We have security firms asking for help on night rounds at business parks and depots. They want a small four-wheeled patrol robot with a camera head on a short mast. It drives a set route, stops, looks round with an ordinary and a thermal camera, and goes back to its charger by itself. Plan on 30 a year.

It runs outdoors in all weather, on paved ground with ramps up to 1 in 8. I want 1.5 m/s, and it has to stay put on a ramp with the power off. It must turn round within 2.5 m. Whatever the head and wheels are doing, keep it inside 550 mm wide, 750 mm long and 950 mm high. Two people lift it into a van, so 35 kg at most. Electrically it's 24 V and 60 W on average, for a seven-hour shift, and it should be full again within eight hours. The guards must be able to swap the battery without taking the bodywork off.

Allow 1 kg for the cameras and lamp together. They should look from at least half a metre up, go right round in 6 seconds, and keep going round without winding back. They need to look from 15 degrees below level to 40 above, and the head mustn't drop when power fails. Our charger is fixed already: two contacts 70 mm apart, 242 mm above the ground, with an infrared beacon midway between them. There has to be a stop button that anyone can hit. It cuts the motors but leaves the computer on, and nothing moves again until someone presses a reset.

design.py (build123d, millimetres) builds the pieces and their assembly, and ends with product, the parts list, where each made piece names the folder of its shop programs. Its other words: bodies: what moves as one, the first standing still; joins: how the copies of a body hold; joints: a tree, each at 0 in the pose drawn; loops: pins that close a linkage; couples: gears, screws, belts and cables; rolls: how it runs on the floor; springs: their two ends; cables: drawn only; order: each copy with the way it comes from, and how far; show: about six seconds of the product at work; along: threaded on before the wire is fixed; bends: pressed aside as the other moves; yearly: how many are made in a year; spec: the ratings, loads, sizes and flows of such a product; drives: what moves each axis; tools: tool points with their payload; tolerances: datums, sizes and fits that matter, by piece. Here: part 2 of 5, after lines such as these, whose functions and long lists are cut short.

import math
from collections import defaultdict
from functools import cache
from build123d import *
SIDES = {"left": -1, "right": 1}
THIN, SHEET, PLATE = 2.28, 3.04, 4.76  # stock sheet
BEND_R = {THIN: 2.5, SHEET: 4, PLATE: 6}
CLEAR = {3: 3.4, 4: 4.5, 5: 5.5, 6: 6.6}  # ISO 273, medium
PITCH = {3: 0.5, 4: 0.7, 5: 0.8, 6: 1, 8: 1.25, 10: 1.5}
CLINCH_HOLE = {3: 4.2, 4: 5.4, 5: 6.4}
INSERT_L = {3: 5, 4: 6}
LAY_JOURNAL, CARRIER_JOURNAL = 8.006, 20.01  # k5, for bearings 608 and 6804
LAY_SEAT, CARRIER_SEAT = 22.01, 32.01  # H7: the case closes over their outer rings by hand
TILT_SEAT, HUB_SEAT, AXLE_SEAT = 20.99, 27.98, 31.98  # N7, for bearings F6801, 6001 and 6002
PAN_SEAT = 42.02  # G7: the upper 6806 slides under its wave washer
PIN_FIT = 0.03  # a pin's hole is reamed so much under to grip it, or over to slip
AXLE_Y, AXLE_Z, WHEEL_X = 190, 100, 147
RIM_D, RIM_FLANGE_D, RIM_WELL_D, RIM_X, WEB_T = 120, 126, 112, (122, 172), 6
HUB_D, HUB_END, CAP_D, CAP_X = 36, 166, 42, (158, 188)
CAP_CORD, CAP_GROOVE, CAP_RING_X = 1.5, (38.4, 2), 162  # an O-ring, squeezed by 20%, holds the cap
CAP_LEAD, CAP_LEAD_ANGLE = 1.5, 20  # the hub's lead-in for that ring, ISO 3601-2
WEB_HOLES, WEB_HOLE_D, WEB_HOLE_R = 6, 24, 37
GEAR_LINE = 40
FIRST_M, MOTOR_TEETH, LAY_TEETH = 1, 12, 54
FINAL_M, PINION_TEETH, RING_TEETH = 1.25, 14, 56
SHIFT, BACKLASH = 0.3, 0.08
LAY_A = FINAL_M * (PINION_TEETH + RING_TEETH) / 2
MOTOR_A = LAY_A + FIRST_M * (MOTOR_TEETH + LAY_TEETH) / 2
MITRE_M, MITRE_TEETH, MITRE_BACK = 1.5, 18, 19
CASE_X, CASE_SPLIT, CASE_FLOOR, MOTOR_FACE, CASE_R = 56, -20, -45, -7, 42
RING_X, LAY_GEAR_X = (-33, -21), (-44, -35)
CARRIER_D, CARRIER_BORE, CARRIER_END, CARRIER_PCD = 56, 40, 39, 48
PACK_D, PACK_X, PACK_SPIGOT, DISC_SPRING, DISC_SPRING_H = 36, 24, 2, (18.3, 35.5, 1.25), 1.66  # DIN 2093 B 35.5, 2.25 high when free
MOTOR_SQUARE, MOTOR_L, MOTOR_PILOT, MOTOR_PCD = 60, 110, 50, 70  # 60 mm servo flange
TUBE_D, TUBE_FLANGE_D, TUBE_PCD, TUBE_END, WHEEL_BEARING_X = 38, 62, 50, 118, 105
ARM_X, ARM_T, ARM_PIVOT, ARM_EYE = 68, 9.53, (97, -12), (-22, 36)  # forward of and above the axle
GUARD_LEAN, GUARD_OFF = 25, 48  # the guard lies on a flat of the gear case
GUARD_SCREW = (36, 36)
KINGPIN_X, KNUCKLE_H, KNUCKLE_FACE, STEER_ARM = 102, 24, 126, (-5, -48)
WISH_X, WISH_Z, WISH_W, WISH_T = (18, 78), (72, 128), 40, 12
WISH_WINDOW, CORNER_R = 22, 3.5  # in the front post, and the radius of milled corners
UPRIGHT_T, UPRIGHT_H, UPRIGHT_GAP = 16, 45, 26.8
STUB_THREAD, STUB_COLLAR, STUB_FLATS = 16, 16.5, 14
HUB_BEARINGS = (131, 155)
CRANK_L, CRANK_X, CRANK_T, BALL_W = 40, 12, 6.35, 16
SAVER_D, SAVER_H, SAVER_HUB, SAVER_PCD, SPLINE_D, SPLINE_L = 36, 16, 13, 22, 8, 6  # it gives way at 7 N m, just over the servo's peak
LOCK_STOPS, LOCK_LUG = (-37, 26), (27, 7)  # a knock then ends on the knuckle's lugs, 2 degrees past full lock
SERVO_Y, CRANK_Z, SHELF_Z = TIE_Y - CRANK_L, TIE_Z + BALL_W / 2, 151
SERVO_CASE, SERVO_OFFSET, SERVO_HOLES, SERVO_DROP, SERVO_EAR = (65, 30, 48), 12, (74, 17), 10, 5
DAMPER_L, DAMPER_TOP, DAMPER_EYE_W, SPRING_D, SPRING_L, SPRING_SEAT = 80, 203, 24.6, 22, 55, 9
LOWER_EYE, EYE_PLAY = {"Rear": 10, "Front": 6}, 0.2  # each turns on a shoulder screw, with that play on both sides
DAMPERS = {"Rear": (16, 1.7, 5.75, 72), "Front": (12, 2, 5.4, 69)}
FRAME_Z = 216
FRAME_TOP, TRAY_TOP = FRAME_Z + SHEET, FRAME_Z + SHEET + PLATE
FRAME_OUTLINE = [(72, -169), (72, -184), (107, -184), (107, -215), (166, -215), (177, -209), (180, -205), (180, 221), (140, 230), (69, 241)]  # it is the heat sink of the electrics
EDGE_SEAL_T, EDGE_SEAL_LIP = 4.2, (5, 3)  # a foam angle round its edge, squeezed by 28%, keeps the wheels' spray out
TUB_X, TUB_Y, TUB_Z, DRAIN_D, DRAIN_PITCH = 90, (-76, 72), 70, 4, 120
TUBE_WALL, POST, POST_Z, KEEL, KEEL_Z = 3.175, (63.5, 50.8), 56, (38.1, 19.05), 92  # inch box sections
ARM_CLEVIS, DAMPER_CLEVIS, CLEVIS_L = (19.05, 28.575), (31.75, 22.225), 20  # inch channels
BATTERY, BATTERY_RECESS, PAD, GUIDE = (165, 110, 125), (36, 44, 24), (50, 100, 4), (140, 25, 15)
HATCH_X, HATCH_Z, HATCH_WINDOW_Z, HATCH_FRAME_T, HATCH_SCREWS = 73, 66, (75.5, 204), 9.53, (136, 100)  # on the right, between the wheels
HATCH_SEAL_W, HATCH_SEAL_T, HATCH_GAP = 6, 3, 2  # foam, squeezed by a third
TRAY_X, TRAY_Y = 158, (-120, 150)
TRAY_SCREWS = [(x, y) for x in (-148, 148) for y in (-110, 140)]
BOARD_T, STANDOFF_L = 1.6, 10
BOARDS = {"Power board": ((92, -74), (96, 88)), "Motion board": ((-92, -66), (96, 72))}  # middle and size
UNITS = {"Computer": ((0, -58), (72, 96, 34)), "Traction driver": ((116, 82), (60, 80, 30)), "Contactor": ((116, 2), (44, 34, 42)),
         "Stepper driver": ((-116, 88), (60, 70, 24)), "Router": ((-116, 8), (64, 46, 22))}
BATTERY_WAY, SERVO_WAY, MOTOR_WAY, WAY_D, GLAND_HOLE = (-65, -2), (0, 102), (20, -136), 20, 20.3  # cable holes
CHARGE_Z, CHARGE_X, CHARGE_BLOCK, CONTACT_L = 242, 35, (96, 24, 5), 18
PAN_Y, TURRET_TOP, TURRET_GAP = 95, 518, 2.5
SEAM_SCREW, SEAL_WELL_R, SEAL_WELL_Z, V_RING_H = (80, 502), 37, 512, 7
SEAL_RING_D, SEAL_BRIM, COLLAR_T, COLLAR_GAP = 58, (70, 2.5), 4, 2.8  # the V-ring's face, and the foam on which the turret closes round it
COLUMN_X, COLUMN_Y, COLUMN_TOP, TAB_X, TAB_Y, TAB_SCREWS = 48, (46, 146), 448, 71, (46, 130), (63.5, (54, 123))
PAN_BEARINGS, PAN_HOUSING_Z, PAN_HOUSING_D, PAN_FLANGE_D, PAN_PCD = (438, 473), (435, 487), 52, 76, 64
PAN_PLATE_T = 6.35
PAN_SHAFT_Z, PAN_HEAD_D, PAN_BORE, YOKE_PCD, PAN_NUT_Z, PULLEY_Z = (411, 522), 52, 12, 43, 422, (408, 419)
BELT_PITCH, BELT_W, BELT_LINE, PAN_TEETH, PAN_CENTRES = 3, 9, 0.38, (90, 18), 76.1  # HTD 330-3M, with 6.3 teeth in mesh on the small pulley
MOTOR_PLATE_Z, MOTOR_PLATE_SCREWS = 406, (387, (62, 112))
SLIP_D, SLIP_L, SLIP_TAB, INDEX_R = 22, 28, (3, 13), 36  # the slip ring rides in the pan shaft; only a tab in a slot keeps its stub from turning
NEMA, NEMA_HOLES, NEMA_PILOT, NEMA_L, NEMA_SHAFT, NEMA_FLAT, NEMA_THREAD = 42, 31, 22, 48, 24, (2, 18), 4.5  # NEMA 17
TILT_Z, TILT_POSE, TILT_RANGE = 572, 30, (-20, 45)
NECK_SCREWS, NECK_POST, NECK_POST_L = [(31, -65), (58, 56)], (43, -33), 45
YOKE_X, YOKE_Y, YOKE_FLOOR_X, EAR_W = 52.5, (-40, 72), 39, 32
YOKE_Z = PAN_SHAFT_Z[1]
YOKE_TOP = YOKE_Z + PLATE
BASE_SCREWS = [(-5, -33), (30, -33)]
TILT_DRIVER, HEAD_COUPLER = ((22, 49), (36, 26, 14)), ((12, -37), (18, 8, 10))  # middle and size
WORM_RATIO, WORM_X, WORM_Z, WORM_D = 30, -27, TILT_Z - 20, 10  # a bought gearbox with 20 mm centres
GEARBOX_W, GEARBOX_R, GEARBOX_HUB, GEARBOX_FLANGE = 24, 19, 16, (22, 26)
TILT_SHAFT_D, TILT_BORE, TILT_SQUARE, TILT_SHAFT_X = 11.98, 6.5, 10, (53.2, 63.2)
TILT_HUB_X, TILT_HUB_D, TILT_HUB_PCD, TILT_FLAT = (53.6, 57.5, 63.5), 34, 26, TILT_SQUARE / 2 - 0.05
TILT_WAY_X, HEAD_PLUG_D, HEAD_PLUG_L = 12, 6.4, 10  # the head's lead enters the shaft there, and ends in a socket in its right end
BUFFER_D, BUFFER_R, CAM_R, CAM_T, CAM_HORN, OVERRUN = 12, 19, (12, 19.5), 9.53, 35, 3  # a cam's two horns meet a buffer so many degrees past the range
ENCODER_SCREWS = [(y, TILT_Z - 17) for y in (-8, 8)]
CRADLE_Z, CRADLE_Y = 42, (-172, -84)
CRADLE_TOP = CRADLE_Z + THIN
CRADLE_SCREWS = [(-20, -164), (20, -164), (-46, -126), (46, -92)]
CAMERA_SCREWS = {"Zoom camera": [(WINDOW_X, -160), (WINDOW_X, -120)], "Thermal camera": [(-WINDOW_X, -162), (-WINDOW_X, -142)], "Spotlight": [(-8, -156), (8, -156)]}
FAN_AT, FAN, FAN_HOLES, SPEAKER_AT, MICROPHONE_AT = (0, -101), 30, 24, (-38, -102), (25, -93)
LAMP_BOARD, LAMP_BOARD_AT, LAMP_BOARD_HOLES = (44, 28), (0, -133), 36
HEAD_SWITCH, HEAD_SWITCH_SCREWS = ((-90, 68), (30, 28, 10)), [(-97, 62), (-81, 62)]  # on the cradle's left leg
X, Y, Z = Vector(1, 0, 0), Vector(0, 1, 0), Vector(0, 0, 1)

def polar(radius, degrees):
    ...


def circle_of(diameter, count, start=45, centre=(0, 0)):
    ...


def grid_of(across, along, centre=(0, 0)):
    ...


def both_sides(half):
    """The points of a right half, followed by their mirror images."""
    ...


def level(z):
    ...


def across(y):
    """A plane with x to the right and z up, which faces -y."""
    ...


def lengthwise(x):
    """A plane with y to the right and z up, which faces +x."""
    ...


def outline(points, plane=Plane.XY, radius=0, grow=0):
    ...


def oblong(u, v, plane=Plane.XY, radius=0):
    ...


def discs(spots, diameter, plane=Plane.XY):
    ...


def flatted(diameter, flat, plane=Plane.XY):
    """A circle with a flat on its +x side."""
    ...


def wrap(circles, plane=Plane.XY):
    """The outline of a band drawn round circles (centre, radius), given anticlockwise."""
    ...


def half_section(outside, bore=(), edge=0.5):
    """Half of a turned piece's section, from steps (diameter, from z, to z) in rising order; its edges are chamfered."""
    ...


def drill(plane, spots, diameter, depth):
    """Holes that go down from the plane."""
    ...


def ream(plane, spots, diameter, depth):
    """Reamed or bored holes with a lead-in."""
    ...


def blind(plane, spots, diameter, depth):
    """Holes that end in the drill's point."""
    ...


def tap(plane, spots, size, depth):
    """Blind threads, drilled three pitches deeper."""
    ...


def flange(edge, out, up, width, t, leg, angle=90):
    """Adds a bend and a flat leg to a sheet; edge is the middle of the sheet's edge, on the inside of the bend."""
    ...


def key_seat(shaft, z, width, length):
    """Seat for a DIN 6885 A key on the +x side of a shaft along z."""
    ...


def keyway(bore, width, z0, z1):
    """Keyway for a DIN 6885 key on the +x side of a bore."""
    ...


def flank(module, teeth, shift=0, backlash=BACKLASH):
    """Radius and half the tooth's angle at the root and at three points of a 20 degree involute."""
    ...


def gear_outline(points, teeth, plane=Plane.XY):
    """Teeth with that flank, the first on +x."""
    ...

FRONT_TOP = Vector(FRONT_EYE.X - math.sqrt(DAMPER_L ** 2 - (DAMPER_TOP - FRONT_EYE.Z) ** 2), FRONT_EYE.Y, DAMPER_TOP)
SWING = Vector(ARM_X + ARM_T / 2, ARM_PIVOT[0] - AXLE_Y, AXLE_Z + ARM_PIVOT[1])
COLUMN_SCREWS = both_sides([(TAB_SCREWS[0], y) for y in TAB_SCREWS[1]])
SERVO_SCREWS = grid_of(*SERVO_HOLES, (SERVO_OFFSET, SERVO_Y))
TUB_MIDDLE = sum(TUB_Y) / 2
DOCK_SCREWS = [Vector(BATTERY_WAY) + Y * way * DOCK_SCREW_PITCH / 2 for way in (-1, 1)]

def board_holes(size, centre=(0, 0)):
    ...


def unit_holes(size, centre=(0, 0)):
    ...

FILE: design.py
@cache
def make_edge_seal():
    """At its free thickness; it ends at both sides of the end panel's recess."""
    edge, (x, y), (lip, thick) = both_sides(FRAME_OUTLINE[2:]), FRAME_OUTLINE[2], EDGE_SEAL_LIP
    with BuildPart() as seal:
        extrude(outline(edge, level(-thick), 2 + EDGE_SEAL_T, EDGE_SEAL_T), thick + SHEET)
        extrude(outline(edge, radius=2), SHEET, mode=Mode.SUBTRACT)
        extrude(outline(edge, grow=-lip), -thick, mode=Mode.SUBTRACT)
        extrude(oblong((EDGE_SEAL_T - x, x - EDGE_SEAL_T), (y - 20, y)), 5, both=True, mode=Mode.SUBTRACT)
        extrude(oblong((-x - 2 * lip, x + 2 * lip), (y, y + 20)), 5, both=True, mode=Mode.SUBTRACT)
        for side in SIDES.values():  # its lip is cut away at the front dampers' clevises
            extrude(oblong((side * FRONT_TOP.X - 14, side * FRONT_TOP.X + 14), (FRONT_TOP.Y, FRAME_OUTLINE[-1][1])), -thick, mode=Mode.SUBTRACT)
    return seal.part


def box_section(size, plane):
    with BuildSketch(plane) as section:
        Rectangle(*size)
        Rectangle(size[0] - 2 * TUBE_WALL, size[1] - 2 * TUBE_WALL, mode=Mode.SUBTRACT)
    return section.sketch


KEEL_L = AXLE_Y - POST[1] / 2 - TUB_Y[1]


@cache
def make_keel():
    with BuildPart() as keel:
        extrude(box_section(KEEL, Plane.XY), KEEL_L)
        drill(across(-KEEL[1] / 2), [(0, SERVO_Y - TUB_Y[1])], 9, KEEL[1])  # the way in for the servo saver's screw and its driver; it also vents the keel
    return keel.part


@cache
def make_front_post():
    inside = POST[1] / 2 - TUBE_WALL
    with BuildPart() as post:
        extrude(box_section(POST, level(POST_Z)), FRAME_Z - POST_Z)
        for z in WISH_Z:
            extrude(oblong((-inside, inside), (z - WISH_WINDOW / 2, z + WISH_WINDOW / 2), Plane.YZ, CORNER_R), POST[0], both=True, mode=Mode.SUBTRACT)
        drill(across(-POST[1] / 2), both_sides([(WISH_X[0], z) for z in WISH_Z]), 6.2, POST[1])
    return post.part


def clevis(size, pin, hole):
    """A length of channel with its back on y = 0 and the pin along x."""
    with BuildPart() as part:
        extrude(oblong((-size[0] / 2, size[0] / 2), (0, size[1])), CLEVIS_L / 2, both=True)
        extrude(oblong((TUBE_WALL - size[0] / 2, size[0] / 2 - TUBE_WALL), (TUBE_WALL, size[1])), CLEVIS_L / 2, both=True, mode=Mode.SUBTRACT)
        drill(lengthwise(size[0] / 2), [(pin, 0)], hole, size[0])
    return part.part


@cache
def make_arm_clevis():
    return clevis(ARM_CLEVIS, TUB_Y[0] - SWING.Y, 8.2)


@cache
def make_damper_clevis():
    return clevis(DAMPER_CLEVIS, FRAME_Z - DAMPER_TOP, 6.2)


@cache
def make_servo_shelf():
    long, wide, _ = SERVO_CASE
    start = TUB_Y[1] + SHEET + BEND_R[SHEET]
    with BuildPart() as shelf:
        extrude(oblong((SERVO_OFFSET - 43, SERVO_OFFSET + 43), (start, SERVO_Y + 22), level(SHELF_Z)), -SHEET)
        flange((SERVO_OFFSET, start, SHELF_Z - SHEET), -Y, -Z, 86, SHEET, 24)
        extrude(oblong((SERVO_OFFSET - long / 2 - 0.5, SERVO_OFFSET + long / 2 + 0.5), (SERVO_Y - wide / 2 - 0.5, SERVO_Y + wide / 2 + 0.5), level(SHELF_Z), 1.5), -SHEET, mode=Mode.SUBTRACT)
        drill(level(SHELF_Z), SERVO_SCREWS, CLEAR[3], SHEET)
    return shelf.part


@cache
def make_top_plate():
    with BuildPart() as plate:
        extrude(oblong((-TRAY_X, TRAY_X), TRAY_Y, radius=8), PLATE)
        top = level(PLATE)
        drill(top, TRAY_SCREWS + COLUMN_SCREWS, CLEAR[6], PLATE)
        drill(top, DOCK_SCREWS, CLEAR[4], PLATE)
        drill(top, [p for centre, size in BOARDS.values() for p in board_holes(size, centre)], CLINCH_HOLE[3], PLATE)
        drill(top, [p for centre, size in UNITS.values() for p in unit_holes(size, centre)], 3, PLATE)
        drill(top, [BATTERY_WAY], WAY_D, PLATE)
        drill(top, [SERVO_WAY], GLAND_HOLE + 8, PLATE)
    return plate.part


def foam_block(size):
    with BuildPart() as block:
        extrude(oblong((-size[0] / 2, size[0] / 2), (-size[1] / 2, size[1] / 2), radius=4), size[2])
    return block.part


@cache
def make_battery_pad():
    return foam_block(PAD)


@cache
def make_battery_guide():
    return foam_block(GUIDE)


HATCH_HOLES = grid_of(*HATCH_SCREWS, (TUB_MIDDLE, sum(HATCH_WINDOW_Z) / 2))


def hatch_window(grow=0):
    half = BATTERY[1] / 2 + 1.5 + grow
    return oblong((TUB_MIDDLE - half, TUB_MIDDLE + half), (HATCH_WINDOW_Z[0] - grow, HATCH_WINDOW_Z[1] + grow), radius=2 + grow)


@cache
def make_hatch_frame():
    with BuildPart() as frame:
        extrude(oblong(TUB_Y, (HATCH_Z, FRAME_Z), radius=1), HATCH_FRAME_T)
        extrude(hatch_window(), HATCH_FRAME_T, mode=Mode.SUBTRACT)
        tap(level(HATCH_FRAME_T), HATCH_HOLES, 4, 5.7)
    return frame.part


@cache
def make_hatch_seal():
    with BuildPart() as seal:
        extrude(hatch_window(HATCH_SEAL_W), HATCH_SEAL_T)
        extrude(hatch_window(), HATCH_SEAL_T, mode=Mode.SUBTRACT)
    return seal.part


@cache
def make_hatch():
    with BuildPart() as hatch:
        extrude(oblong(TUB_Y, (HATCH_Z, FRAME_Z - 4), radius=5), SHEET)
        drill(level(SHEET), HATCH_HOLES, CLEAR[4], SHEET)
    return hatch.part


# ---------------------------------------------------------------- drive axle but for the tubes

GUARD_ANGLE = 180 - GUARD_LEAN - GEAR_LINE


def by_guard(off, along):
    """In the gear case's plane: a place off the axle toward the guard, and up along it."""
    return polar(off, GUARD_ANGLE) + polar(along, GUARD_ANGLE - 90)


CASE_LUGS = [by_guard(GUARD_OFF - 6, -13), polar(44, 262)]
CASE_SCREWS = [*CASE_LUGS, (38, -38), (38, 38), (MOTOR_A, -33), (MOTOR_A, 33)]
CASE_DOWELS = [(58, -36), by_guard(GUARD_OFF - 5, 12)]
GUARD_PAD = (by_guard(GUARD_OFF - 6, GUARD_SCREW[1] + 5), 6)
GUARD_SEAT = Plane(by_guard(GUARD_OFF, GUARD_SCREW[1]), x_dir=Z, z_dir=polar(1, GUARD_ANGLE))
TUBE_SCREWS = circle_of(TUBE_PCD, 4, 45 - GEAR_LINE)
MOTOR_SCREWS = circle_of(MOTOR_PCD, 4, centre=(MOTOR_A, 0))
CARRIER_FLOAT = 0.3
PACK_JOINT, PACK_END = PACK_X - PACK_SPIGOT, PACK_X + 2 * (SHEET + DISC_SPRING_H)
PACK_SCREWS, PACK_SCREW_X = circle_of(CARRIER_PCD, 6, 0), PACK_JOINT + 10
AXLE, LAY, MOTOR = [(0, 0)], [(LAY_A, 0)], [(MOTOR_A, 0)]


def case_outline(z):
    return wrap([((0, 0), CASE_R), (CASE_LUGS[1], 6), ((MOTOR_A + 25, -30), 7), ((MOTOR_A + 25, 30), 7), GUARD_PAD, (CASE_LUGS[0], 6)], level(z))


@cache
def make_gear_case():
    joint, outside = level(CASE_SPLIT), level(-CASE_X)
    with BuildPart() as case:
        extrude(case_outline(-CASE_X), CASE_X + CASE_SPLIT)
        extrude(wrap([((0, 0), 38), ((MOTOR_A + 2, 0), 24)], joint), CASE_FLOOR - CASE_SPLIT, mode=Mode.SUBTRACT)
        ream(level(CASE_FLOOR), AXLE, CARRIER_SEAT, 12)  # 6804
        ream(level(CASE_FLOOR), LAY, LAY_SEAT, 7)  # 608
        drill(level(CASE_FLOOR), LAY, 17, 8)
        drill(joint, CASE_SCREWS, CLEAR[5], CASE_X)
        blind(joint, CASE_DOWELS, 4 - PIN_FIT, 10)
        drill(outside, TUBE_SCREWS, 5, -12)
        tap(GUARD_SEAT, [(-GUARD_SCREW[0], 0)], 5, 10)
    return case.part


@cache
def make_differential_case():
    joint, face = level(CASE_SPLIT), level(MOTOR_FACE)
    with BuildPart() as case:
        extrude(case_outline(CASE_SPLIT), MOTOR_FACE - CASE_SPLIT)
        extrude(wrap([((0, 0), 33), GUARD_PAD, (by_guard(GUARD_OFF - 6, GUARD_SCREW[1] - 6), 6)], face), CASE_X - MOTOR_FACE)
        drill(joint, AXLE, CARRIER_D + 3, CASE_SPLIT - CARRIER_END)
        ream(level(CARRIER_END), AXLE, CARRIER_SEAT, -7 - CARRIER_FLOAT)  # 6804
        drill(joint, AXLE, 28, CASE_SPLIT - CASE_X)
        ream(level(CASE_X), AXLE, 32, 5)
        ream(joint, LAY, LAY_SEAT, -7)  # 608
        drill(joint, LAY, 17, -8)
        drill(face, MOTOR, MOTOR_PILOT, 3)
        drill(face, MOTOR, 16, 13)
        drill(face, CASE_SCREWS + MOTOR_SCREWS, 5, 13)
        drill(face, CASE_DOWELS, 4 + PIN_FIT, 13)
        tap(level(CASE_X), TUBE_SCREWS, 5, 11)
        tap(GUARD_SEAT, [(GUARD_SCREW[0], 0)], 5, 10)
    return case.part


@cache
def make_ring_gear():
    """It is also the lid of the differential carrier."""
    back, face = RING_X
    with BuildPart() as gear:
        extrude(gear_outline(flank(FINAL_M, RING_TEETH, -SHIFT), RING_TEETH, level(back)), face - back)
        revolve(half_section([(CARRIER_JOURNAL, CASE_FLOOR - 7, CASE_FLOOR), (23.5, CASE_FLOOR, back), (CARRIER_BORE - 0.04, back, -MITRE_BACK)]), Axis.Z)
        ream(level(CASE_FLOOR - 7), AXLE, 12, -40)
        drill(level(face), circle_of(CARRIER_PCD, 4), CLEAR[4], face - back)
        drill(level(back), circle_of(CARRIER_PCD, 4), 8, -4.5)
    return gear.part


@cache
def make_differential_carrier():
    mouth = RING_X[1]
    with BuildPart() as carrier:
        revolve(half_section([(CARRIER_D, mouth, PACK_JOINT), (PACK_D - 0.04, PACK_JOINT, PACK_X)], [(CARRIER_BORE, mouth, MITRE_BACK), (0, MITRE_BACK, PACK_X)]), Axis.Z)
        ream(level(PACK_X), AXLE, 12, 20)
        drill(lengthwise(CARRIER_D / 2), [(0, 0)], 6 - PIN_FIT, CARRIER_D)
        tap(Plane((0, 0, mouth), x_dir=X, z_dir=-Z), circle_of(CARRIER_PCD, 4), 4, 11)
        tap(level(PACK_JOINT), PACK_SCREWS, 3, 8)
    return carrier.part


@cache
def make_clutch_cover():
    """Screwed down on the carrier, it sets the disc springs' height."""
    with BuildPart() as cover:
        revolve(half_section([(CARRIER_D, PACK_JOINT, CARRIER_END - 1), (23.5, CARRIER_END - 1, CARRIER_END), (CARRIER_JOURNAL, CARRIER_END, CARRIER_END + 7)],
                             [(PACK_D, PACK_JOINT, PACK_END), (0, PACK_END, CARRIER_END + 7)]), Axis.Z)
        ream(level(CARRIER_END + 7), AXLE, 12, 20)
        drill(level(CARRIER_END), PACK_SCREWS, CLEAR[3], CARRIER_END - PACK_JOINT)
        drill(level(CARRIER_END), PACK_SCREWS, 6, CARRIER_END - PACK_SCREW_X)
    return cover.part


@cache
def make_friction_disc():
    """It turns with the right half shaft, on its flat."""
    with BuildPart() as disc:
        extrude(discs(AXLE, PACK_D - 0.4), SHEET)
        extrude(flatted(12.2, SHAFT_FLAT + 0.1), SHEET, mode=Mode.SUBTRACT)
    return disc.part


LAY_KEY_Z = sum(LAY_GEAR_X) / 2
PINION_STEPS = [(LAY_JOURNAL, CASE_FLOOR - 7, CASE_FLOOR + 0.1), (12.02, CASE_FLOOR + 0.1, CASE_SPLIT - 0.1), (LAY_JOURNAL, CASE_SPLIT - 0.1, CASE_SPLIT + 7)]


@cache
def make_pinion_shaft():
    start, end = LAY_GEAR_X[1], RING_X[1]
    with BuildPart() as shaft:
        revolve(half_section(PINION_STEPS), Axis.Z)
        extrude(gear_outline(flank(FINAL_M, PINION_TEETH, SHIFT), PINION_TEETH, level(start)), end - start)
        key_seat(12, LAY_KEY_Z, 4, 8)
    return shaft.part


@cache
def make_intermediate_gear():
    with BuildPart() as gear:
        extrude(gear_outline(flank(FIRST_M, LAY_TEETH, -SHIFT), LAY_TEETH, level(LAY_GEAR_X[0])), LAY_GEAR_X[1] - LAY_GEAR_X[0])
        ream(level(LAY_GEAR_X[1]), AXLE, 12, 10)
        keyway(12, 4, *LAY_GEAR_X)
    return gear.part


def circlip_groove(diameter, z, width):
    """DIN 472 groove in a bore along z."""
    drill(level(z), AXLE, diameter, -width)


def thread_relief(size, z, width, pitch):
    """DIN 76 relief on a shaft along z."""
    revolve(half_section([(size + 0.01, z, z + width)], [(size - 1.6 * pitch, z, z + width)], 0), Axis.Z, mode=Mode.SUBTRACT)


@cache
def make_axle_tube():
    spigot = CASE_X - 4
    with BuildPart() as tube:
        revolve(half_section([(31.96, spigot, CASE_X), (TUBE_FLANGE_D, CASE_X, ARM_X), (TUBE_D, ARM_X, TUBE_END)],
                             [(27, spigot, spigot + 1), (22, spigot + 1, spigot + 6), (20, spigot + 6, WHEEL_BEARING_X - 2), (27, WHEEL_BEARING_X - 2, WHEEL_BEARING_X), (AXLE_SEAT, WHEEL_BEARING_X, TUBE_END)]), Axis.Z)
        circlip_groove(33.7, WHEEL_BEARING_X + 9, 1.3)
        drill(level(ARM_X), circle_of(TUBE_PCD, 4), CLEAR[5], ARM_X - CASE_X)
    return tube.part


HUB_KEY_X, SHAFT_FLAT, SHAFT_FLAT_END = 145, 3.5, 35


@cache
def make_half_shaft():
    end = MITRE_BACK + 0.5
    with BuildPart() as shaft:
        revolve(half_section([(9.96, 10, end), (11.94, end, WHEEL_BEARING_X - 5), (18, WHEEL_BEARING_X - 5, WHEEL_BEARING_X), (15, WHEEL_BEARING_X, HUB_END - 2), (10, HUB_END - 2, HUB_END + 16)]), Axis.Z)
        thread_relief(10, HUB_END - 2, 3, PITCH[10])
        key_seat(15, HUB_KEY_X, 5, 25)
        extrude(oblong((SHAFT_FLAT - 0.03, 10), (-6, 6)), SHAFT_FLAT_END, mode=Mode.SUBTRACT)
    return shaft.part


@cache
def make_trailing_arm():
    with BuildPart() as arm:
        extrude(wrap([((0, 0), TUBE_FLANGE_D / 2 + 1), (ARM_EYE, 10)]), ARM_T)
        extrude(wrap([((0, -2), 13), (ARM_PIVOT, 10)]), ARM_T)
        top = level(ARM_T)
        drill(top, AXLE, TUBE_D + 0.4, ARM_T)
        drill(top, circle_of(TUBE_PCD, 4), CLEAR[5], ARM_T)
        ream(top, [ARM_PIVOT], 10, ARM_T)
        drill(top, [ARM_EYE], 8, ARM_T)
    return arm.part


# ---------------------------------------------------------------- wheels

def rim(hub, bore):
    inner, outer = RIM_X
    lip, taper = WHEEL_X + 22, CAP_LEAD * math.tan(math.radians(CAP_LEAD_ANGLE))
    with BuildPart() as part:
        revolve(half_section([*hub, (RIM_D, inner, lip), (RIM_FLANGE_D, lip, outer)], bore), Axis.Z)
        for low, high in (inner, WHEEL_X - WEB_T / 2), (WHEEL_X + WEB_T / 2, outer):
            revolve(half_section([(RIM_WELL_D, low, high)], [(HUB_D, low, high)], 0), Axis.Z, mode=Mode.SUBTRACT)
        revolve(outline([(HUB_D / 2, HUB_END - CAP_LEAD), (HUB_D / 2, HUB_END), (HUB_D / 2 - taper, HUB_END)], Plane.XZ), Axis.Z, mode=Mode.SUBTRACT)
        drill(level(outer), circle_of(2 * WEB_HOLE_R, WEB_HOLES, 0), WEB_HOLE_D, outer - inner)
    return part.part


@cache
def make_rear_rim():
    nose = WHEEL_BEARING_X + 9
    with BuildPart() as part:
        add(rim([(20.2, nose, nose + 1), (24, nose + 1, RIM_X[0])], [(15, nose, HUB_END), (RIM_WELL_D, HUB_END, RIM_X[1])]))
        keyway(15, 5, nose, HUB_END)
    return part.part


@cache
def make_front_rim():
    mouth, shoulder = HUB_BEARINGS[0] - 4, HUB_BEARINGS[1] + 8
    with BuildPart() as part:
        add(rim([], [(RIM_WELL_D, RIM_X[0], mouth), (HUB_SEAT, mouth, shoulder), (24, shoulder, HUB_END), (RIM_WELL_D, HUB_END, RIM_X[1])]))
        circlip_groove(29.4, HUB_BEARINGS[0] - 1.3, 1.3)
    return part.part


@cache
def make_hub_cap():
    mouth, top = CAP_X
    with BuildPart() as cap:
        revolve(half_section([(CAP_D, mouth, top)], [(HUB_D + 0.1, mouth, HUB_END), (HUB_D - 4, HUB_END, top - 3), (0, top - 3, top)]), Axis.Z)
        drill(level(CAP_RING_X + CAP_GROOVE[1] / 2), AXLE, *CAP_GROOVE)
    return cap.part


# ---------------------------------------------------------------- steering

@cache
def make_wishbone():
    """x = 0 is its inner pivot."""
    reach, half = WISH_X[1] - WISH_X[0], WISH_T / 2
    with BuildPart() as bone:
        extrude(oblong((-half, reach + half), (-WISH_W / 2, WISH_W / 2)), half, both=True)
        extrude(oblong((reach - 11, reach + 20), (-UPRIGHT_T / 2 - 2.15, UPRIGHT_T / 2 + 2.15), radius=CORNER_R), half, both=True, mode=Mode.SUBTRACT)
        extrude(oblong((9, reach - 18), (7 - WISH_W / 2, WISH_W / 2 - 7), radius=5), half, both=True, mode=Mode.SUBTRACT)
        drill(across(-WISH_W / 2), [(0, 0)], 8, WISH_W)
        drill(across(-WISH_W / 2), [(reach, 0)], 6, WISH_W)
    return bone.part


@cache
def make_upright():
    """A C about the knuckle; the kingpin runs along y through the origin."""
    pivot, rise, back = WISH_X[1] - KINGPIN_X, (WISH_Z[1] - WISH_Z[0]) / 2, WISH_X[1] - KINGPIN_X - 6
    half = [(back, rise + 6), (pivot + 6, rise + 6), (pivot + 12, UPRIGHT_H / 2), (8, UPRIGHT_H / 2), (8, UPRIGHT_GAP / 2), (back + 9, UPRIGHT_GAP / 2)]
    with BuildPart() as upright:
        extrude(outline(half + [(x, -y) for x, y in reversed(half)], radius=CORNER_R), UPRIGHT_T / 2, both=True)
        drill(level(UPRIGHT_T / 2), [(pivot, -rise), (pivot, rise)], 8, UPRIGHT_T)
        drill(across(-UPRIGHT_H / 2), [(0, 0)], 8, UPRIGHT_H)
    return upright.part


@cache
def make_knuckle():
    face, (reach, wide) = KNUCKLE_FACE - KINGPIN_X, LOCK_LUG
    with BuildPart() as knuckle:
        with BuildSketch() as plan:
            add(wrap([((0, 0), 10), ((face, -10), 0), ((face, 10), 0)]))
            add(wrap([((2, 0), 6), (STEER_ARM, 7)]))
            for angle, root in zip(LOCK_STOPS, (-8, 10)):  # each lug lies flat on a side of the upright at its angle
                side = math.copysign(1, angle)
                add(oblong((-reach, root), (side * UPRIGHT_T / 2, side * (UPRIGHT_T / 2 + wide)), radius=1).rotate(Axis.Z, -angle))
            offset(amount=5)  # out and back, which rounds the inside corners for the cutter
            offset(amount=-5)
        extrude(amount=KNUCKLE_H / 2, both=True)
        ream(level(KNUCKLE_H / 2), AXLE, 10, KNUCKLE_H)
        drill(level(KNUCKLE_H / 2), [STEER_ARM], 6, KNUCKLE_H)
        drill(lengthwise(face), AXLE, 10, STUB_THREAD)
        drill(lengthwise(face), AXLE, 10 - PITCH[10], face)
    return knuckle.part


STUB_ROOT, STUB_NECK, STUB_END = KNUCKLE_FACE - 13, HUB_BEARINGS[1] + 7, 176


@cache
def make_stub_axle():
    with BuildPart() as stub:
        revolve(half_section([(10, STUB_ROOT, KNUCKLE_FACE), (STUB_COLLAR, KNUCKLE_FACE, HUB_BEARINGS[0]), (12, HUB_BEARINGS[0], STUB_NECK), (8, STUB_NECK, STUB_END)]), Axis.Z)
        thread_relief(10, KNUCKLE_FACE - 2.5, 2.5, PITCH[10])
        thread_relief(8, STUB_NECK, 2.5, PITCH[8])
        for side in SIDES.values():  # spanner flats
            extrude(oblong((side * STUB_FLATS / 2, side * 10), (-10, 10), level(KNUCKLE_FACE)), HUB_BEARINGS[0] - KNUCKLE_FACE, mode=Mode.SUBTRACT)
    return stub.part


def sleeve(bore, outside, length, edge=0):
    with BuildPart() as part:
        revolve(half_section([(outside, 0, length)], [(bore, 0, length)], edge), Axis.Z)
    return part.part


@cache
def make_hub_spacer():
    return sleeve(12.2, 15.5, HUB_BEARINGS[1] - HUB_BEARINGS[0] - 8, 0.3)


@cache
def make_steering_crank():
    balls = both_sides([(CRANK_X, CRANK_L)])
    with BuildPart() as crank:
        extrude(wrap([((0, 0), SAVER_D / 2), *[(p, 7) for p in balls]]), CRANK_T)
        drill(level(CRANK_T), AXLE, SAVER_HUB + 0.3, CRANK_T)
        drill(level(CRANK_T), balls, 6, CRANK_T)
        drill(level(CRANK_T), circle_of(SAVER_PCD, 4), CLEAR[3], CRANK_T)
    return crank.part


# ---------------------------------------------------------------- pan drive

PAN_MOTOR_AT, HOME_AT = (0, PAN_Y - PAN_CENTRES), (0, PAN_Y - INDEX_R)
PAN_MOTOR_SCREWS = circle_of(NEMA_HOLES * math.sqrt(2), 4, 0, PAN_MOTOR_AT)  # the motor stands on a corner, so that a key passes the belt
HOME_SCREW = Vector(HOME_AT) + X * 10
PAN_PLATE_TOP, SLIP_TOP = COLUMN_TOP + PAN_PLATE_T, PAN_SHAFT_Z[0] + SLIP_L
YOKE_SCREWS = circle_of(YOKE_PCD, 6, 0)
PAN_KEY_Z = PAN_NUT_Z + 7.5
SIDE_SCREWS = [(y, MOTOR_PLATE_SCREWS[0]) for y in MOTOR_PLATE_SCREWS[1]]

@cache
def make_column():
    """An upright channel, open to the rear, with tabs turned out at its foot and head."""
    bend = BEND_R[THIN] + THIN
    low, high, web = TRAY_TOP + bend, COLUMN_TOP - bend, COLUMN_Y[1] - THIN
    with BuildPart() as column:
        extrude(oblong((bend - COLUMN_X, COLUMN_X - bend), (low, high), across(web)), -THIN)
        for side in SIDES.values():
            flange((side * (COLUMN_X - bend), web, (low + high) / 2), X * side, -Y, high - low, THIN, COLUMN_Y[1] - bend - COLUMN_Y[0])
            for z, way in (low, -Z), (high, Z):
                flange((side * COLUMN_X, sum(TAB_Y) / 2, z), way, X * side, TAB_Y[1] - TAB_Y[0], THIN, TAB_X - COLUMN_X - BEND_R[THIN])
        drill(level(COLUMN_TOP), COLUMN_SCREWS, CLEAR[6], COLUMN_TOP - TRAY_TOP)
        drill(lengthwise(COLUMN_X), SIDE_SCREWS, CLEAR[5], 2 * COLUMN_X)
    return column.part


@cache
def make_pan_plate():
    with BuildPart() as plate:
        extrude(oblong((2 - TAB_X, TAB_X - 2), COLUMN_Y, radius=4), PAN_PLATE_T)
        drill(level(PAN_PLATE_T), [(0, PAN_Y)], PAN_HOUSING_D + 0.4, PAN_PLATE_T)
        drill(level(PAN_PLATE_T), circle_of(PAN_PCD, 4, centre=(0, PAN_Y)) + COLUMN_SCREWS, 5, PAN_PLATE_T)
    return plate.part


@cache
def make_motor_plate():
    half, under = COLUMN_X - THIN - SHEET - BEND_R[SHEET], MOTOR_PLATE_Z - SHEET
    top = level(MOTOR_PLATE_Z)
    with BuildPart() as plate:
        extrude(outline(both_sides([(8, PAN_MOTOR_AT[1] - 29), (29, PAN_MOTOR_AT[1] - 8), (half, TAB_Y[0]), (half, TAB_Y[1])]), level(under)), SHEET)
        for side in SIDES.values():
            flange((side * half, sum(TAB_Y) / 2, under), X * side, -Z, TAB_Y[1] - TAB_Y[0], SHEET, 20)
        with BuildSketch(top):  # the motor slides in slots to tension the belt
            with Locations(PAN_MOTOR_AT):
                SlotCenterToCenter(3, NEMA_PILOT + 0.5, rotation=90)
            with Locations(*PAN_MOTOR_SCREWS):
                SlotCenterToCenter(3, CLEAR[3], rotation=90)
        extrude(amount=-SHEET, mode=Mode.SUBTRACT)
        drill(top, [(0, PAN_Y)], 16, SHEET)  # the slip ring's stub floats 4 mm each way in this keyhole
        extrude(wrap([((0, PAN_Y + y), SLIP_TAB[0] / 2 + 0.75) for y in (0, SLIP_TAB[1] + 3)], top), -SHEET, mode=Mode.SUBTRACT)
        drill(top, [HOME_AT], 8, SHEET)
        drill(top, [HOME_SCREW], 3, SHEET)
        drill(lengthwise(COLUMN_X), SIDE_SCREWS, CLINCH_HOLE[4], 2 * COLUMN_X)
    return plate.part


PAN_CLIP_Z = PAN_BEARINGS[1] + 7.6


@cache
def make_pan_housing():
    low, high = PAN_HOUSING_Z
    with BuildPart() as housing:
        revolve(half_section([(PAN_HOUSING_D, low, PAN_PLATE_TOP), (PAN_FLANGE_D, PAN_PLATE_TOP, PAN_PLATE_TOP + 6), (PAN_HOUSING_D, PAN_PLATE_TOP + 6, high)],
                             [(38, low, PAN_BEARINGS[0]), (PAN_SEAT, PAN_BEARINGS[0], high)]), Axis.Z)
        circlip_groove(44.5, PAN_CLIP_Z - 0.25, 2)
        drill(level(PAN_PLATE_TOP + 6), circle_of(PAN_PCD, 4), CLEAR[5], 6)
    return housing.part


@cache
def make_pan_shaft():
    (low, high), shoulder = PAN_SHAFT_Z, PAN_BEARINGS[1] + 7
    with BuildPart() as shaft:
        revolve(half_section([(30, low, shoulder), (33.5, shoulder, high - 9), (PAN_HEAD_D, high - 9, high), (15.95, high, high + 4)], [(SLIP_D + 0.05, low, SLIP_TOP), (PAN_BORE, SLIP_TOP, high + 4)]), Axis.Z)
        thread_relief(30, PAN_NUT_Z, 2.5, 1.5)
        key_seat(30, PAN_KEY_Z, 4, 8)
        drill(lengthwise(-15), [(0, PAN_KEY_Z)], 3, -6)
        drill(level(high), YOKE_SCREWS, 4, 9)
    return shaft.part


@cache
def make_seal_ring():
    """It sits on the housing like a cap; the V-ring runs on its brim, which sheds the rain outside the turret's hole."""
    seat, face, (brim, thick) = PAN_HOUSING_Z[1], YOKE_Z - V_RING_H, SEAL_BRIM
    with BuildPart() as part:
        revolve(half_section([(SEAL_RING_D, seat - 8, face - thick), (brim, face - thick, face)],
                             [(PAN_HOUSING_D + 0.1, seat - 8, seat), (PAN_HOUSING_D - 4, seat, face - 3), (PAN_HEAD_D + 1, face - 3, face)]), Axis.Z)
    return part.part


@cache
def make_pan_spacer():
    return sleeve(30.1, 33.5, PAN_BEARINGS[1] - PAN_BEARINGS[0] - 7, 0.3)


# ---------------------------------------------------------------- tilt drive and cradle

WORM_AXIS = [(WORM_X, WORM_Z)]
TILT_MOTOR_SCREWS = [p for p in grid_of(NEMA_HOLES, NEMA_HOLES, WORM_AXIS[0]) if p.X < WORM_X or p.Y < WORM_Z]  # three: the fourth corner lies behind the output hub
GEARBOX_SCREWS = both_sides([(6.5, TILT_Z - BUFFER_R)])
GEARBOX_FACE = WORM_X + GEARBOX_W / 2
CAM_X = GEARBOX_FACE + 0.5 + CAM_T / 2
TILT_DRIVER_SCREWS = unit_holes(TILT_DRIVER[1], TILT_DRIVER[0])


@cache
def make_yoke():
    bend = BEND_R[PLATE] + PLATE
    with BuildPart() as yoke:
        extrude(oblong((-YOKE_FLOOR_X, YOKE_FLOOR_X), YOKE_Y, level(YOKE_Z), 3), PLATE)
        extrude(oblong((bend - YOKE_X, YOKE_X - bend), (-EAR_W / 2, EAR_W / 2), level(YOKE_Z)), PLATE)
        for side in SIDES.values():
            flange((side * (YOKE_X - bend), 0, YOKE_TOP), X * side, Z, EAR_W, PLATE, TILT_Z - YOKE_Z - bend)
            extrude(discs([(0, TILT_Z)], EAR_W, lengthwise(side * YOKE_X)), -side * PLATE)
        drill(lengthwise(YOKE_X), [(0, TILT_Z)], TILT_SEAT, 2 * YOKE_X)  # F6801, reamed in line after bending
        drill(lengthwise(YOKE_X), ENCODER_SCREWS, CLEAR[3], PLATE)
        drill(lengthwise(-YOKE_X), GEARBOX_SCREWS, CLEAR[4], -PLATE)
        top = level(YOKE_TOP)
        drill(top, AXLE, 16, PLATE)
        drill(top, YOKE_SCREWS, CLEAR[4], PLATE)
        drill(top, BASE_SCREWS + TILT_DRIVER_SCREWS, 3, PLATE)
    return yoke.part


@cache
def make_stop_cam():
    """The buffer stands between its horns, on -x when the head is level."""
    hub, tip = CAM_R
    with BuildPart() as cam:
        with BuildSketch():
            for end, way in zip(TILT_RANGE, (-1, 1)):
                face = 180 + end + way * (OVERRUN + math.degrees(math.asin(BUFFER_D / 2 / BUFFER_R)))
                add(outline([(0, 0), polar(2 * tip, face), polar(2 * tip, face + way * CAM_HORN)]))
            Circle(hub)
            Circle(tip, mode=Mode.INTERSECT)
        extrude(amount=CAM_T)
        ream(level(CAM_T), AXLE, GEARBOX_HUB, CAM_T)
        drill(lengthwise(hub), [(0, CAM_T / 2)], 4, 2 * hub)
    return cam.part


TILT_SET_X = sum(TILT_HUB_X[1:]) / 2


@cache
def make_tilt_shaft():
    shoulder, end = TILT_SHAFT_X
    with BuildPart() as shaft:
        revolve(half_section([(TILT_SHAFT_D, -end, end)], [(TILT_BORE, -end, end)]), Axis.Z)
        for side in SIDES.values():  # squares for the hubs
            with BuildSketch(level(side * shoulder)):
                Circle(TILT_SHAFT_D)
                Rectangle(2 * TILT_FLAT, 2 * TILT_FLAT, mode=Mode.SUBTRACT)
            extrude(amount=side * (end - shoulder), mode=Mode.SUBTRACT)
        drill(lengthwise(7), [(0, CAM_X)], 4, 14)
        drill(lengthwise(-7), [(0, TILT_WAY_X)], 6, -7)
    return shaft.part


TILT_HUB_SCREWS = circle_of(TILT_HUB_PCD, 3, 60)


@cache
def make_tilt_hub():
    nose, neck, face = TILT_HUB_X
    with BuildPart() as hub:
        revolve(half_section([(14.6, nose, nose + 1), (20, nose + 1, neck), (TILT_HUB_D, neck, face)], [(TILT_SQUARE - 0.2, nose, face)], 0.3), Axis.Z)
        extrude(oblong(*[(-TILT_SQUARE / 2, TILT_SQUARE / 2)] * 2, level(nose), 1.5), face - nose, mode=Mode.SUBTRACT)
        drill(level(face), TILT_HUB_SCREWS, 4, face - neck)
        drill(lengthwise(TILT_HUB_D / 2), [(0, TILT_SET_X)], 4, TILT_HUB_D / 2)
    return hub.part


CRADLE_HUB_SCREWS = circle_of(TILT_HUB_PCD, 3, 150)
FAN_SCREWS = grid_of(FAN_HOLES, FAN_HOLES, FAN_AT)[::3]
LAMP_BOARD_SCREWS = both_sides([(LAMP_BOARD_HOLES / 2, LAMP_BOARD_AT[1])])


@cache
def make_cradle():
    (front, back), inside = CRADLE_Y, TILT_HUB_X[2]
    half, root = inside - BEND_R[THIN], CRADLE_TOP + BEND_R[THIN]
    with BuildPart() as cradle:
        extrude(oblong((-half, half), CRADLE_Y, level(CRADLE_Z)), THIN)
        for side in SIDES.values():
            flange((side * half, (front + back) / 2, CRADLE_TOP), X * side, Z, back - front, THIN, 10)
            plane = lengthwise(side * inside)
            extrude(outline([(back - 24, root + 4), (back + 4, root + 4), (-11, -11), (11, 11), (back + 18, root + 24), (back - 16, root + 24)], plane), side * THIN)
            extrude(discs(AXLE, TILT_HUB_D + 4, plane), side * THIN)
        drill(lengthwise(70), CRADLE_HUB_SCREWS, CLEAR[4], 140)
        drill(lengthwise(70), AXLE, 8, 140)
        drill(lengthwise(-inside), HEAD_SWITCH_SCREWS, CLEAR[3], THIN)
        top = level(CRADLE_TOP)
        drill(top, CRADLE_SCREWS + [p for spots in CAMERA_SCREWS.values() for p in spots], CLEAR[3], THIN)
        drill(top, LAMP_BOARD_SCREWS, CLINCH_HOLE[3], THIN)
        drill(top, FAN_SCREWS, CLEAR[3], THIN)
        drill(top, [FAN_AT], FAN - 4, THIN)
        drill(top, [SPEAKER_AT], 22, THIN)
        drill(top, [MICROPHONE_AT], 4, THIN)
    return cradle.part


def bare_board(size, holes):
    with BuildPart() as board:
        extrude(oblong((-size[0] / 2, size[0] / 2), (-size[1] / 2, size[1] / 2)), BOARD_T)
        drill(level(BOARD_T), holes, 3.2, BOARD_T)
    return board.part


@cache
def make_power_board():
    return bare_board(BOARDS["Power board"][1], board_holes(BOARDS["Power board"][1]))


@cache
def make_motion_board():
    return bare_board(BOARDS["Motion board"][1], board_holes(BOARDS["Motion board"][1]))


@cache
def make_lamp_board():
    return bare_board(LAMP_BOARD, both_sides([(LAMP_BOARD_HOLES / 2, 0)]))


# ---------------------------------------------------------------- charging contacts

@cache
def make_charging_block():
    """Its collars insulate the contacts from the panel."""
    wide, high, thick = CHARGE_BLOCK
    pins = both_sides([(CHARGE_X, 0)])
    with BuildPart() as block:
        extrude(oblong((-wide / 2, wide / 2), (-high / 2, high / 2), radius=3), thick)
        extrude(discs(pins, 8.6), -2)
        drill(level(thick), pins, 5.3, thick + 2)
        drill(level(thick), AXLE, 8.2, thick)
    return block.part


@cache
def make_charging_contact():
    with BuildPart() as pin:
        revolve(half_section([(5, -CONTACT_L, 0), (12, 0, 3)]), Axis.Z)
    return pin.part


# ---------------------------------------------------------------- standard parts, to their sizes

def turned(outside, bore=(), edge=0):
    with BuildPart() as part:
        revolve(half_section(outside, bore, edge), Axis.Z)
    return part.part


def hexagon(flats, plane=Plane.XY):
    return outline(circle_of(flats / math.cos(math.radians(30)), 6, 0), plane)


def socketed(steps, key):
    with BuildPart() as screw:
        revolve(half_section(steps, edge=0.3), Axis.Z)
        extrude(hexagon(key, level(steps[-1][2])), -0.55 * min(steps[-1][2] - steps[-1][1], key * 1.2), mode=Mode.SUBTRACT)
    return screw.part


@cache
def cap_screw(size, length):
    head, key = {3: (5.5, 2.5), 4: (7, 3), 5: (8.5, 4), 6: (10, 5)}[size]
    return socketed([(size, -length, 0), (head, 0, size)], key)


@cache
def button_screw(size, length):
    with BuildPart() as screw:
        revolve(outline([(0, -length), (size / 2, -length), (size / 2, 0), (0.95 * size, 0), (0.87 * size, 0.22 * size), (0.4 * size, 0.55 * size), (0, 0.55 * size)], Plane.XZ), Axis.Z)
        extrude(hexagon(size / 2 + 0.5, level(0.2 * size)), size, mode=Mode.SUBTRACT)
    return screw.part


SHOULDER_SCREW = {6: (5, 9.5, 10, 4.5), 8: (6, 11, 13, 5.5), 10: (8, 13, 16, 7)}  # ISO 7379: thread, its length, head, its height


@cache
def shoulder_screw(size, length):
    thread, tail, head, high = SHOULDER_SCREW[size]
    return socketed([(thread, -length - tail, -length), (size - 0.03, -length, 0), (head, 0, high)], size / 2)


@cache
def set_screw(size, length):
    return socketed([(size, -length, 0)], size / 2)


@cache
def nut(size, flats, height, collar=0):
    with BuildPart() as part:
        extrude(hexagon(flats), height)
        if collar:
            extrude(discs(AXLE, 0.9 * flats), collar)
        drill(Plane.XY, AXLE, size, -max(height, collar))
    return part.part


def lock_nut(size):
    return nut(size, *{5: (8, 4.7, 6.2), 6: (10, 5.2, 7), 8: (13, 6.8, 9.2), 10: (16, 8.4, 11.4)}[size])


@cache
def ring(bore, outside, low, high):
    return turned([(outside, low, high)], [(bore, low, high)])


def insert(size):
    return ring(size, size + 1, -INSERT_L[size], 0)  # its knurl is left off


@cache
def clinch_nut(size):
    return turned([(CLINCH_HOLE[size], -0.9, 0), ({4: 7.9, 5: 8.7}[size], 0, 2)], [(size, -0.9, 2)])


@cache
def bush(bore, length, rim_t):
    """Flanged; z = 0 is the face that it is pressed into."""
    return turned([(bore + 2, rim_t - length, 0), (bore + 6, 0, rim_t)], [(bore + 0.03, rim_t - length, rim_t)])


BEARINGS = {"6804": (20, 32, 7), "608": (8, 22, 7), "6002": (15, 32, 9), "6001": (12, 28, 8), "6806": (30, 42, 7), "F6801": (12, 21, 5)}
BEARING_RIM = {"F6801": 1.1}
BALL_TRACK = {"6002": (0.9, 3.8), "6001": (0.9, 3.8)}  # depth and width in the inner ring of a wheel bearing


@cache
def bearing(number, outer):
    """One ring of a ball bearing; a flanged one has its flange on z = 0."""
    # Balls, cage and seals are drawn as part of the outer ring
    (bore, outside, width), rim_t = BEARINGS[number], BEARING_RIM.get(number, 0)
    parting, low = bore + 0.32 * (outside - bore), rim_t - width if rim_t else 0
    if number in BALL_TRACK:
        (deep, wide), play = BALL_TRACK[number], 0.1 * outer
        land, side = parting + play, (width - wide + play) / 2
        track = [(land, 0, side), (land - 2 * deep, side, width - side), (land, width - side, width)]
        return turned([(outside, 0, width)], track) if outer else turned(track, [(bore, 0, width)])
    if not outer:
        return ring(bore, parting, low, low + width)
    return turned([(outside, low, 0), (outside + 2, 0, rim_t)] if rim_t else [(outside, 0, width)], [(parting + 0.1, low, low + width)])


@cache
def key(width, length):
    """As it lies in a seat on the +x side of a shaft."""
    with BuildPart() as part:
        extrude(wrap([((0, way * (length - width) / 2), width / 2) for way in (-1, 1)], lengthwise(-width / 2 - 0.5)), width)
    return part.part


@cache
def circlip(groove, thick, wide, lug=0):
    """For a DIN 472 groove; a spiral ring has no lugs."""
    gap = 4 if lug else 1
    with BuildPart() as clip:
        add(ring(groove - 2 * wide, groove, 0, thick))
        if lug:
            extrude(discs([polar((groove - lug) / 2 - 0.05, way * 32) for way in (-1, 1)], lug), thick)
        extrude(oblong((0, groove), (-gap, gap)), thick, mode=Mode.SUBTRACT)
    return clip.part


@cache
def make_disc_spring():
    """At its fitted height, with its outer rim on z = 0."""
    (bore, outside, thick), high = DISC_SPRING, DISC_SPRING_H
    with BuildPart() as spring:
        revolve(outline([(outside / 2, 0), (outside / 2, thick), (bore / 2 + 0.5, high), (bore / 2, high), (bore / 2, high - thick), (outside / 2 - 0.5, 0)], Plane.XZ), Axis.Z)
    return spring.part


@cache
def make_cap_ring():
    with BuildPart() as part:
        Torus((HUB_D + CAP_CORD) / 2, CAP_CORD / 2)
    return part.part


@cache
def make_neck_post():
    with BuildPart() as post:
        extrude(hexagon(5.5), NECK_POST_L)
        extrude(discs(AXLE, 3), -5)
        drill(level(NECK_POST_L), AXLE, 3, 7)
    return post.part


# ---------------------------------------------------------------- bought units, by their outsides

@cache
def make_drive_motor():
    with BuildPart() as motor:
        extrude(oblong(*[(-MOTOR_SQUARE / 2, MOTOR_SQUARE / 2)] * 2, radius=5), MOTOR_L)
        for p in circle_of(MOTOR_PCD, 4):
            extrude(wrap([(p, 5.5), (p * 1.4, 12)], level(7)), MOTOR_L, mode=Mode.SUBTRACT)
        extrude(discs(AXLE, MOTOR_PILOT - 0.03), -2.5)
        drill(level(7), circle_of(MOTOR_PCD, 4), CLEAR[5], 7)
        revolve(half_section([(14.1, -3, 9.8), (31, 9.8, 55.2)], edge=0), Axis.Z, mode=Mode.SUBTRACT)
    return motor.part


@cache
def make_drive_rotor():
    tip = LAY_GEAR_X[0] - MOTOR_FACE
    with BuildPart() as rotor:
        revolve(half_section([(14, tip + 11, 10), (30, 10, 55)], edge=0), Axis.Z)
        extrude(gear_outline(flank(FIRST_M, MOTOR_TEETH, SHIFT), MOTOR_TEETH, level(tip)), 11)
    return rotor.part


@cache
def mitre_gear(bore):
    """Its cone's apex is the origin. A side gear has a flat in its bore; a pinion has a small spherical back, which bears in the carrier's bore."""
    pitch, slant = MITRE_M * MITRE_TEETH / 2, math.sqrt(0.5)
    lifts = [((r - pitch / slant) * slant, half / slant) for r, half in flank(MITRE_M, MITRE_TEETH / slant, backlash=0.15)]
    sections = [gear_outline([((pitch + lift) / (pitch - lift) * z, half) for lift, half in lifts], MITRE_TEETH, level(z)) for z in (7, 17)]
    tip, back = MITRE_M * slant, (MITRE_BACK if bore == 10 else CARRIER_BORE / 2) - 0.1
    with BuildPart() as gear:
        loft(sections, ruled=True)
        revolve(outline([(0, 11), (9, 11), (12, 8), (pitch + 3 * tip, pitch - 3 * tip), (11.5, 15.5), (0, 15.5)], Plane.XZ), Axis.Z, mode=Mode.INTERSECT)
        extrude(discs(AXLE, 2 * bore, level(15)), back - 15)
        with BuildSketch() as hole:
            Circle(bore / 2)
            if bore == 10:
                split(bisect_by=lengthwise(SHAFT_FLAT), keep=Keep.BOTTOM)
        extrude(amount=back, mode=Mode.SUBTRACT)
        if bore != 10:
            Sphere(back, mode=Mode.INTERSECT)
    return gear.part


def damper_eye(pin):
    extrude(discs(AXLE, pin + 6, Plane.YZ), DAMPER_EYE_W / 2, both=True)
    drill(lengthwise(20), AXLE, pin + 0.05, 40)


PISTON_Z = 46


@cache
def damper_body(end):
    """From the upper eye down along z."""
    seat, piston, stroke = DAMPER_L - SPRING_SEAT - SPRING_L, DAMPER_L - PISTON_Z, DAMPERS[end][0]
    with BuildPart() as body:
        revolve(half_section([(9, 0, 8), (15, 8, seat - 2.5), (SPRING_D + 1, seat - 2.5, seat), (15, seat, piston + stroke + 2)], edge=0), Axis.Z)
        revolve(half_section([(11.1, piston - 3 - stroke, piston + stroke), (5.1, piston + stroke, DAMPER_L)], edge=0), Axis.Z, mode=Mode.SUBTRACT)
        damper_eye(6)
    return body.part


@cache
def damper_rod(end):
    """From the lower eye up along z."""
    with BuildPart() as rod:
        revolve(half_section([(9, 0, SPRING_SEAT - 2), (SPRING_D + 1, SPRING_SEAT - 2, SPRING_SEAT), (15, SPRING_SEAT, SPRING_SEAT + 3), (5, SPRING_SEAT + 3, PISTON_Z), (11, PISTON_Z, PISTON_Z + 3)], edge=0), Axis.Z)
        damper_eye(LOWER_EYE[end])
    return rod.part


def damper_spring(end):
    return ring(SPRING_D - 2 * DAMPERS[end][1], SPRING_D, 0, SPRING_L)  # the coil is drawn as its envelope


SPLINE_Z, SAVER_Z = -SERVO_DROP - 1 - SPLINE_L, CRANK_Z - SHELF_Z
SAVER_SEAT = SPLINE_Z - 18


@cache
def make_servo():
    """Its ears lie on z = 0, and its output points down through the origin."""
    long, wide, high = SERVO_CASE
    with BuildPart() as servo:
        extrude(oblong((SERVO_OFFSET - long / 2, SERVO_OFFSET + long / 2), (-wide / 2, wide / 2), level(-SERVO_DROP), 2), high)
        extrude(oblong((SERVO_OFFSET - 41, SERVO_OFFSET + 41), (-13, 13), radius=2), SERVO_EAR)
        drill(level(SERVO_EAR), grid_of(*SERVO_HOLES, (SERVO_OFFSET, 0)), 3, SERVO_EAR)
        drill(level(2.1), AXLE, SPLINE_D + 0.1, 13)
    return servo.part


def spline(z):
    return outline([polar(SPLINE_D / 2 - 0.5 * (k % 2), 12 * k) for k in range(30)], level(z))  # 15 teeth


@cache
def make_servo_shaft():
    with BuildPart() as shaft:
        add(turned([(SPLINE_D, SPLINE_Z + SPLINE_L + 0.5, 2)]))
        extrude(spline(SPLINE_Z), SPLINE_L + 0.5)
        drill(level(SPLINE_Z), AXLE, 4, -9)
    return shaft.part


@cache
def make_servo_saver():
    # Its splined hub, cam, spring and flange are drawn as one, centred
    with BuildPart() as saver:
        add(turned([(SAVER_D, SAVER_Z - SAVER_H, SAVER_Z), (SAVER_HUB, SAVER_Z, SPLINE_Z + SPLINE_L)], [(8, SAVER_Z - SAVER_H, SAVER_SEAT), (CLEAR[4], SAVER_SEAT, SPLINE_Z + SPLINE_L)]))
        extrude(spline(SPLINE_Z), SPLINE_L, mode=Mode.SUBTRACT)
        drill(level(SAVER_Z), circle_of(SAVER_PCD, 4), 3, 7)
    return saver.part


ROD_END_L, ROD_END_BALL = 30, 12.7


@cache
def make_rod_end():
    with BuildPart() as end:
        extrude(discs(AXLE, 20), 3.4, both=True)
        extrude(discs(AXLE, 10, lengthwise(ROD_END_L)), 9 - ROD_END_L)
        Sphere(ROD_END_BALL / 2 + 0.04, mode=Mode.SUBTRACT)
        drill(lengthwise(ROD_END_L), AXLE, 6, 14)
    return end.part


@cache
def make_rod_end_ball():
    with BuildPart() as ball:
        Sphere(ROD_END_BALL / 2)
        Cylinder(4.2, BALL_W)
        drill(level(BALL_W), AXLE, 6, 2 * BALL_W)
    return ball.part


@cache
def make_stepper():
    """NEMA 17 with an encoder on its back; the shaft points along +z."""
    with BuildPart() as motor:
        extrude(oblong(*[(-NEMA / 2, NEMA / 2)] * 2), -NEMA_L)
        chamfer(motor.edges().filter_by(Axis.Z), 3)
        extrude(discs(AXLE, NEMA_PILOT - 0.04), 2)
        drill(Plane.XY, grid_of(NEMA_HOLES, NEMA_HOLES), 3, NEMA_THREAD)
        revolve(half_section([(26, -34.2, -5.8), (5.1, -5.8, 3)], edge=0), Axis.Z, mode=Mode.SUBTRACT)
    return motor.part


@cache
def make_stepper_rotor():
    flat, length = NEMA_FLAT
    with BuildPart() as rotor:
        add(turned([(25, -34, -6), (5, -6, NEMA_SHAFT - length)]))
        extrude(flatted(5, flat, level(NEMA_SHAFT)), -length)
    return rotor.part


WORM_Y, WHEEL_D = (-16, 18), 2 * (TILT_Z - WORM_Z) - WORM_D - 0.4


@cache
def make_tilt_gearbox():
    """The closed case. It hangs on the tilt shaft by its hollow output; a foot on the yoke's ear takes the torque."""
    (flange_y, motor_y), left, axis = GEARBOX_FLANGE, lengthwise(GEARBOX_FACE - GEARBOX_W), [(0, TILT_Z)]
    with BuildPart() as case:
        extrude(discs(axis, 2 * GEARBOX_R, left), GEARBOX_W)
        extrude(oblong((-GEARBOX_R, flange_y), (WORM_Z - 13, TILT_Z), left), GEARBOX_W)
        extrude(oblong((WORM_X - NEMA / 2, WORM_X + NEMA / 2), (WORM_Z - NEMA / 2, WORM_Z + NEMA / 2), across(motor_y), 4), motor_y - flange_y)
        extrude(wrap([(p, 5) for p in GEARBOX_SCREWS], left), -ENCODER_X - left.origin.X)
        drill(lengthwise(-ENCODER_X), GEARBOX_SCREWS, 4, -9)
        drill(lengthwise(GEARBOX_FACE), [(0, TILT_Z - BUFFER_R)], 5, 6.5)
        drill(lengthwise(GEARBOX_FACE), axis, GEARBOX_HUB + 0.05, GEARBOX_W)
        drill(lengthwise(WORM_X + 5.1), axis, WHEEL_D + 1, 10.2)
        drill(across(motor_y), WORM_AXIS, WORM_D + 0.1, WORM_Y[0] - 0.1 - motor_y)
        drill(across(motor_y), WORM_AXIS, NEMA_PILOT, -2.5)  # NEMA 17
        drill(across(flange_y), TILT_MOTOR_SCREWS, CLEAR[3], motor_y - flange_y)
    return case.part


@cache
def make_gearbox_worm():
    """z = 0 is the motor's face; its bore takes the motor's shaft by the flat."""
    end, mouth = (GEARBOX_FLANGE[1] - y for y in WORM_Y)
    with BuildPart() as worm:  # its thread is left off
        add(turned([(WORM_D, mouth, end)]))
        extrude(flatted(5.02, NEMA_FLAT[0] + 0.01), NEMA_SHAFT + 1, mode=Mode.SUBTRACT)
    return worm.part


@cache
def make_gearbox_wheel():
    start, end, hub = GEARBOX_FACE - GEARBOX_W, CAM_X + CAM_T / 2, GEARBOX_HUB - 0.03
    with BuildPart() as wheel:  # its teeth and slip clutch are left off
        add(turned([(hub, start, WORM_X - 5), (WHEEL_D, WORM_X - 5, WORM_X + 5), (hub, WORM_X + 5, end)], [(12, start, end)]))
        drill(lengthwise(hub), [(0, CAM_X)], 4, 2 * hub)
    return wheel.part


def pulley_radius(teeth):
    return teeth * BELT_PITCH / (2 * math.pi) - BELT_LINE


def toothed_pulley(teeth, steps, bore):
    low, high = PULLEY_Z
    with BuildPart() as pulley:
        with BuildSketch(level(low)):
            Circle(pulley_radius(teeth))
            with PolarLocations(pulley_radius(teeth) - 0.3, teeth):
                Circle(0.9, mode=Mode.SUBTRACT)
        extrude(amount=high - low)
        for d, start, end in steps:
            extrude(discs(AXLE, d, level(start)), end - start)
        drill(level(high + 20), AXLE, bore, 40)
    return pulley.part
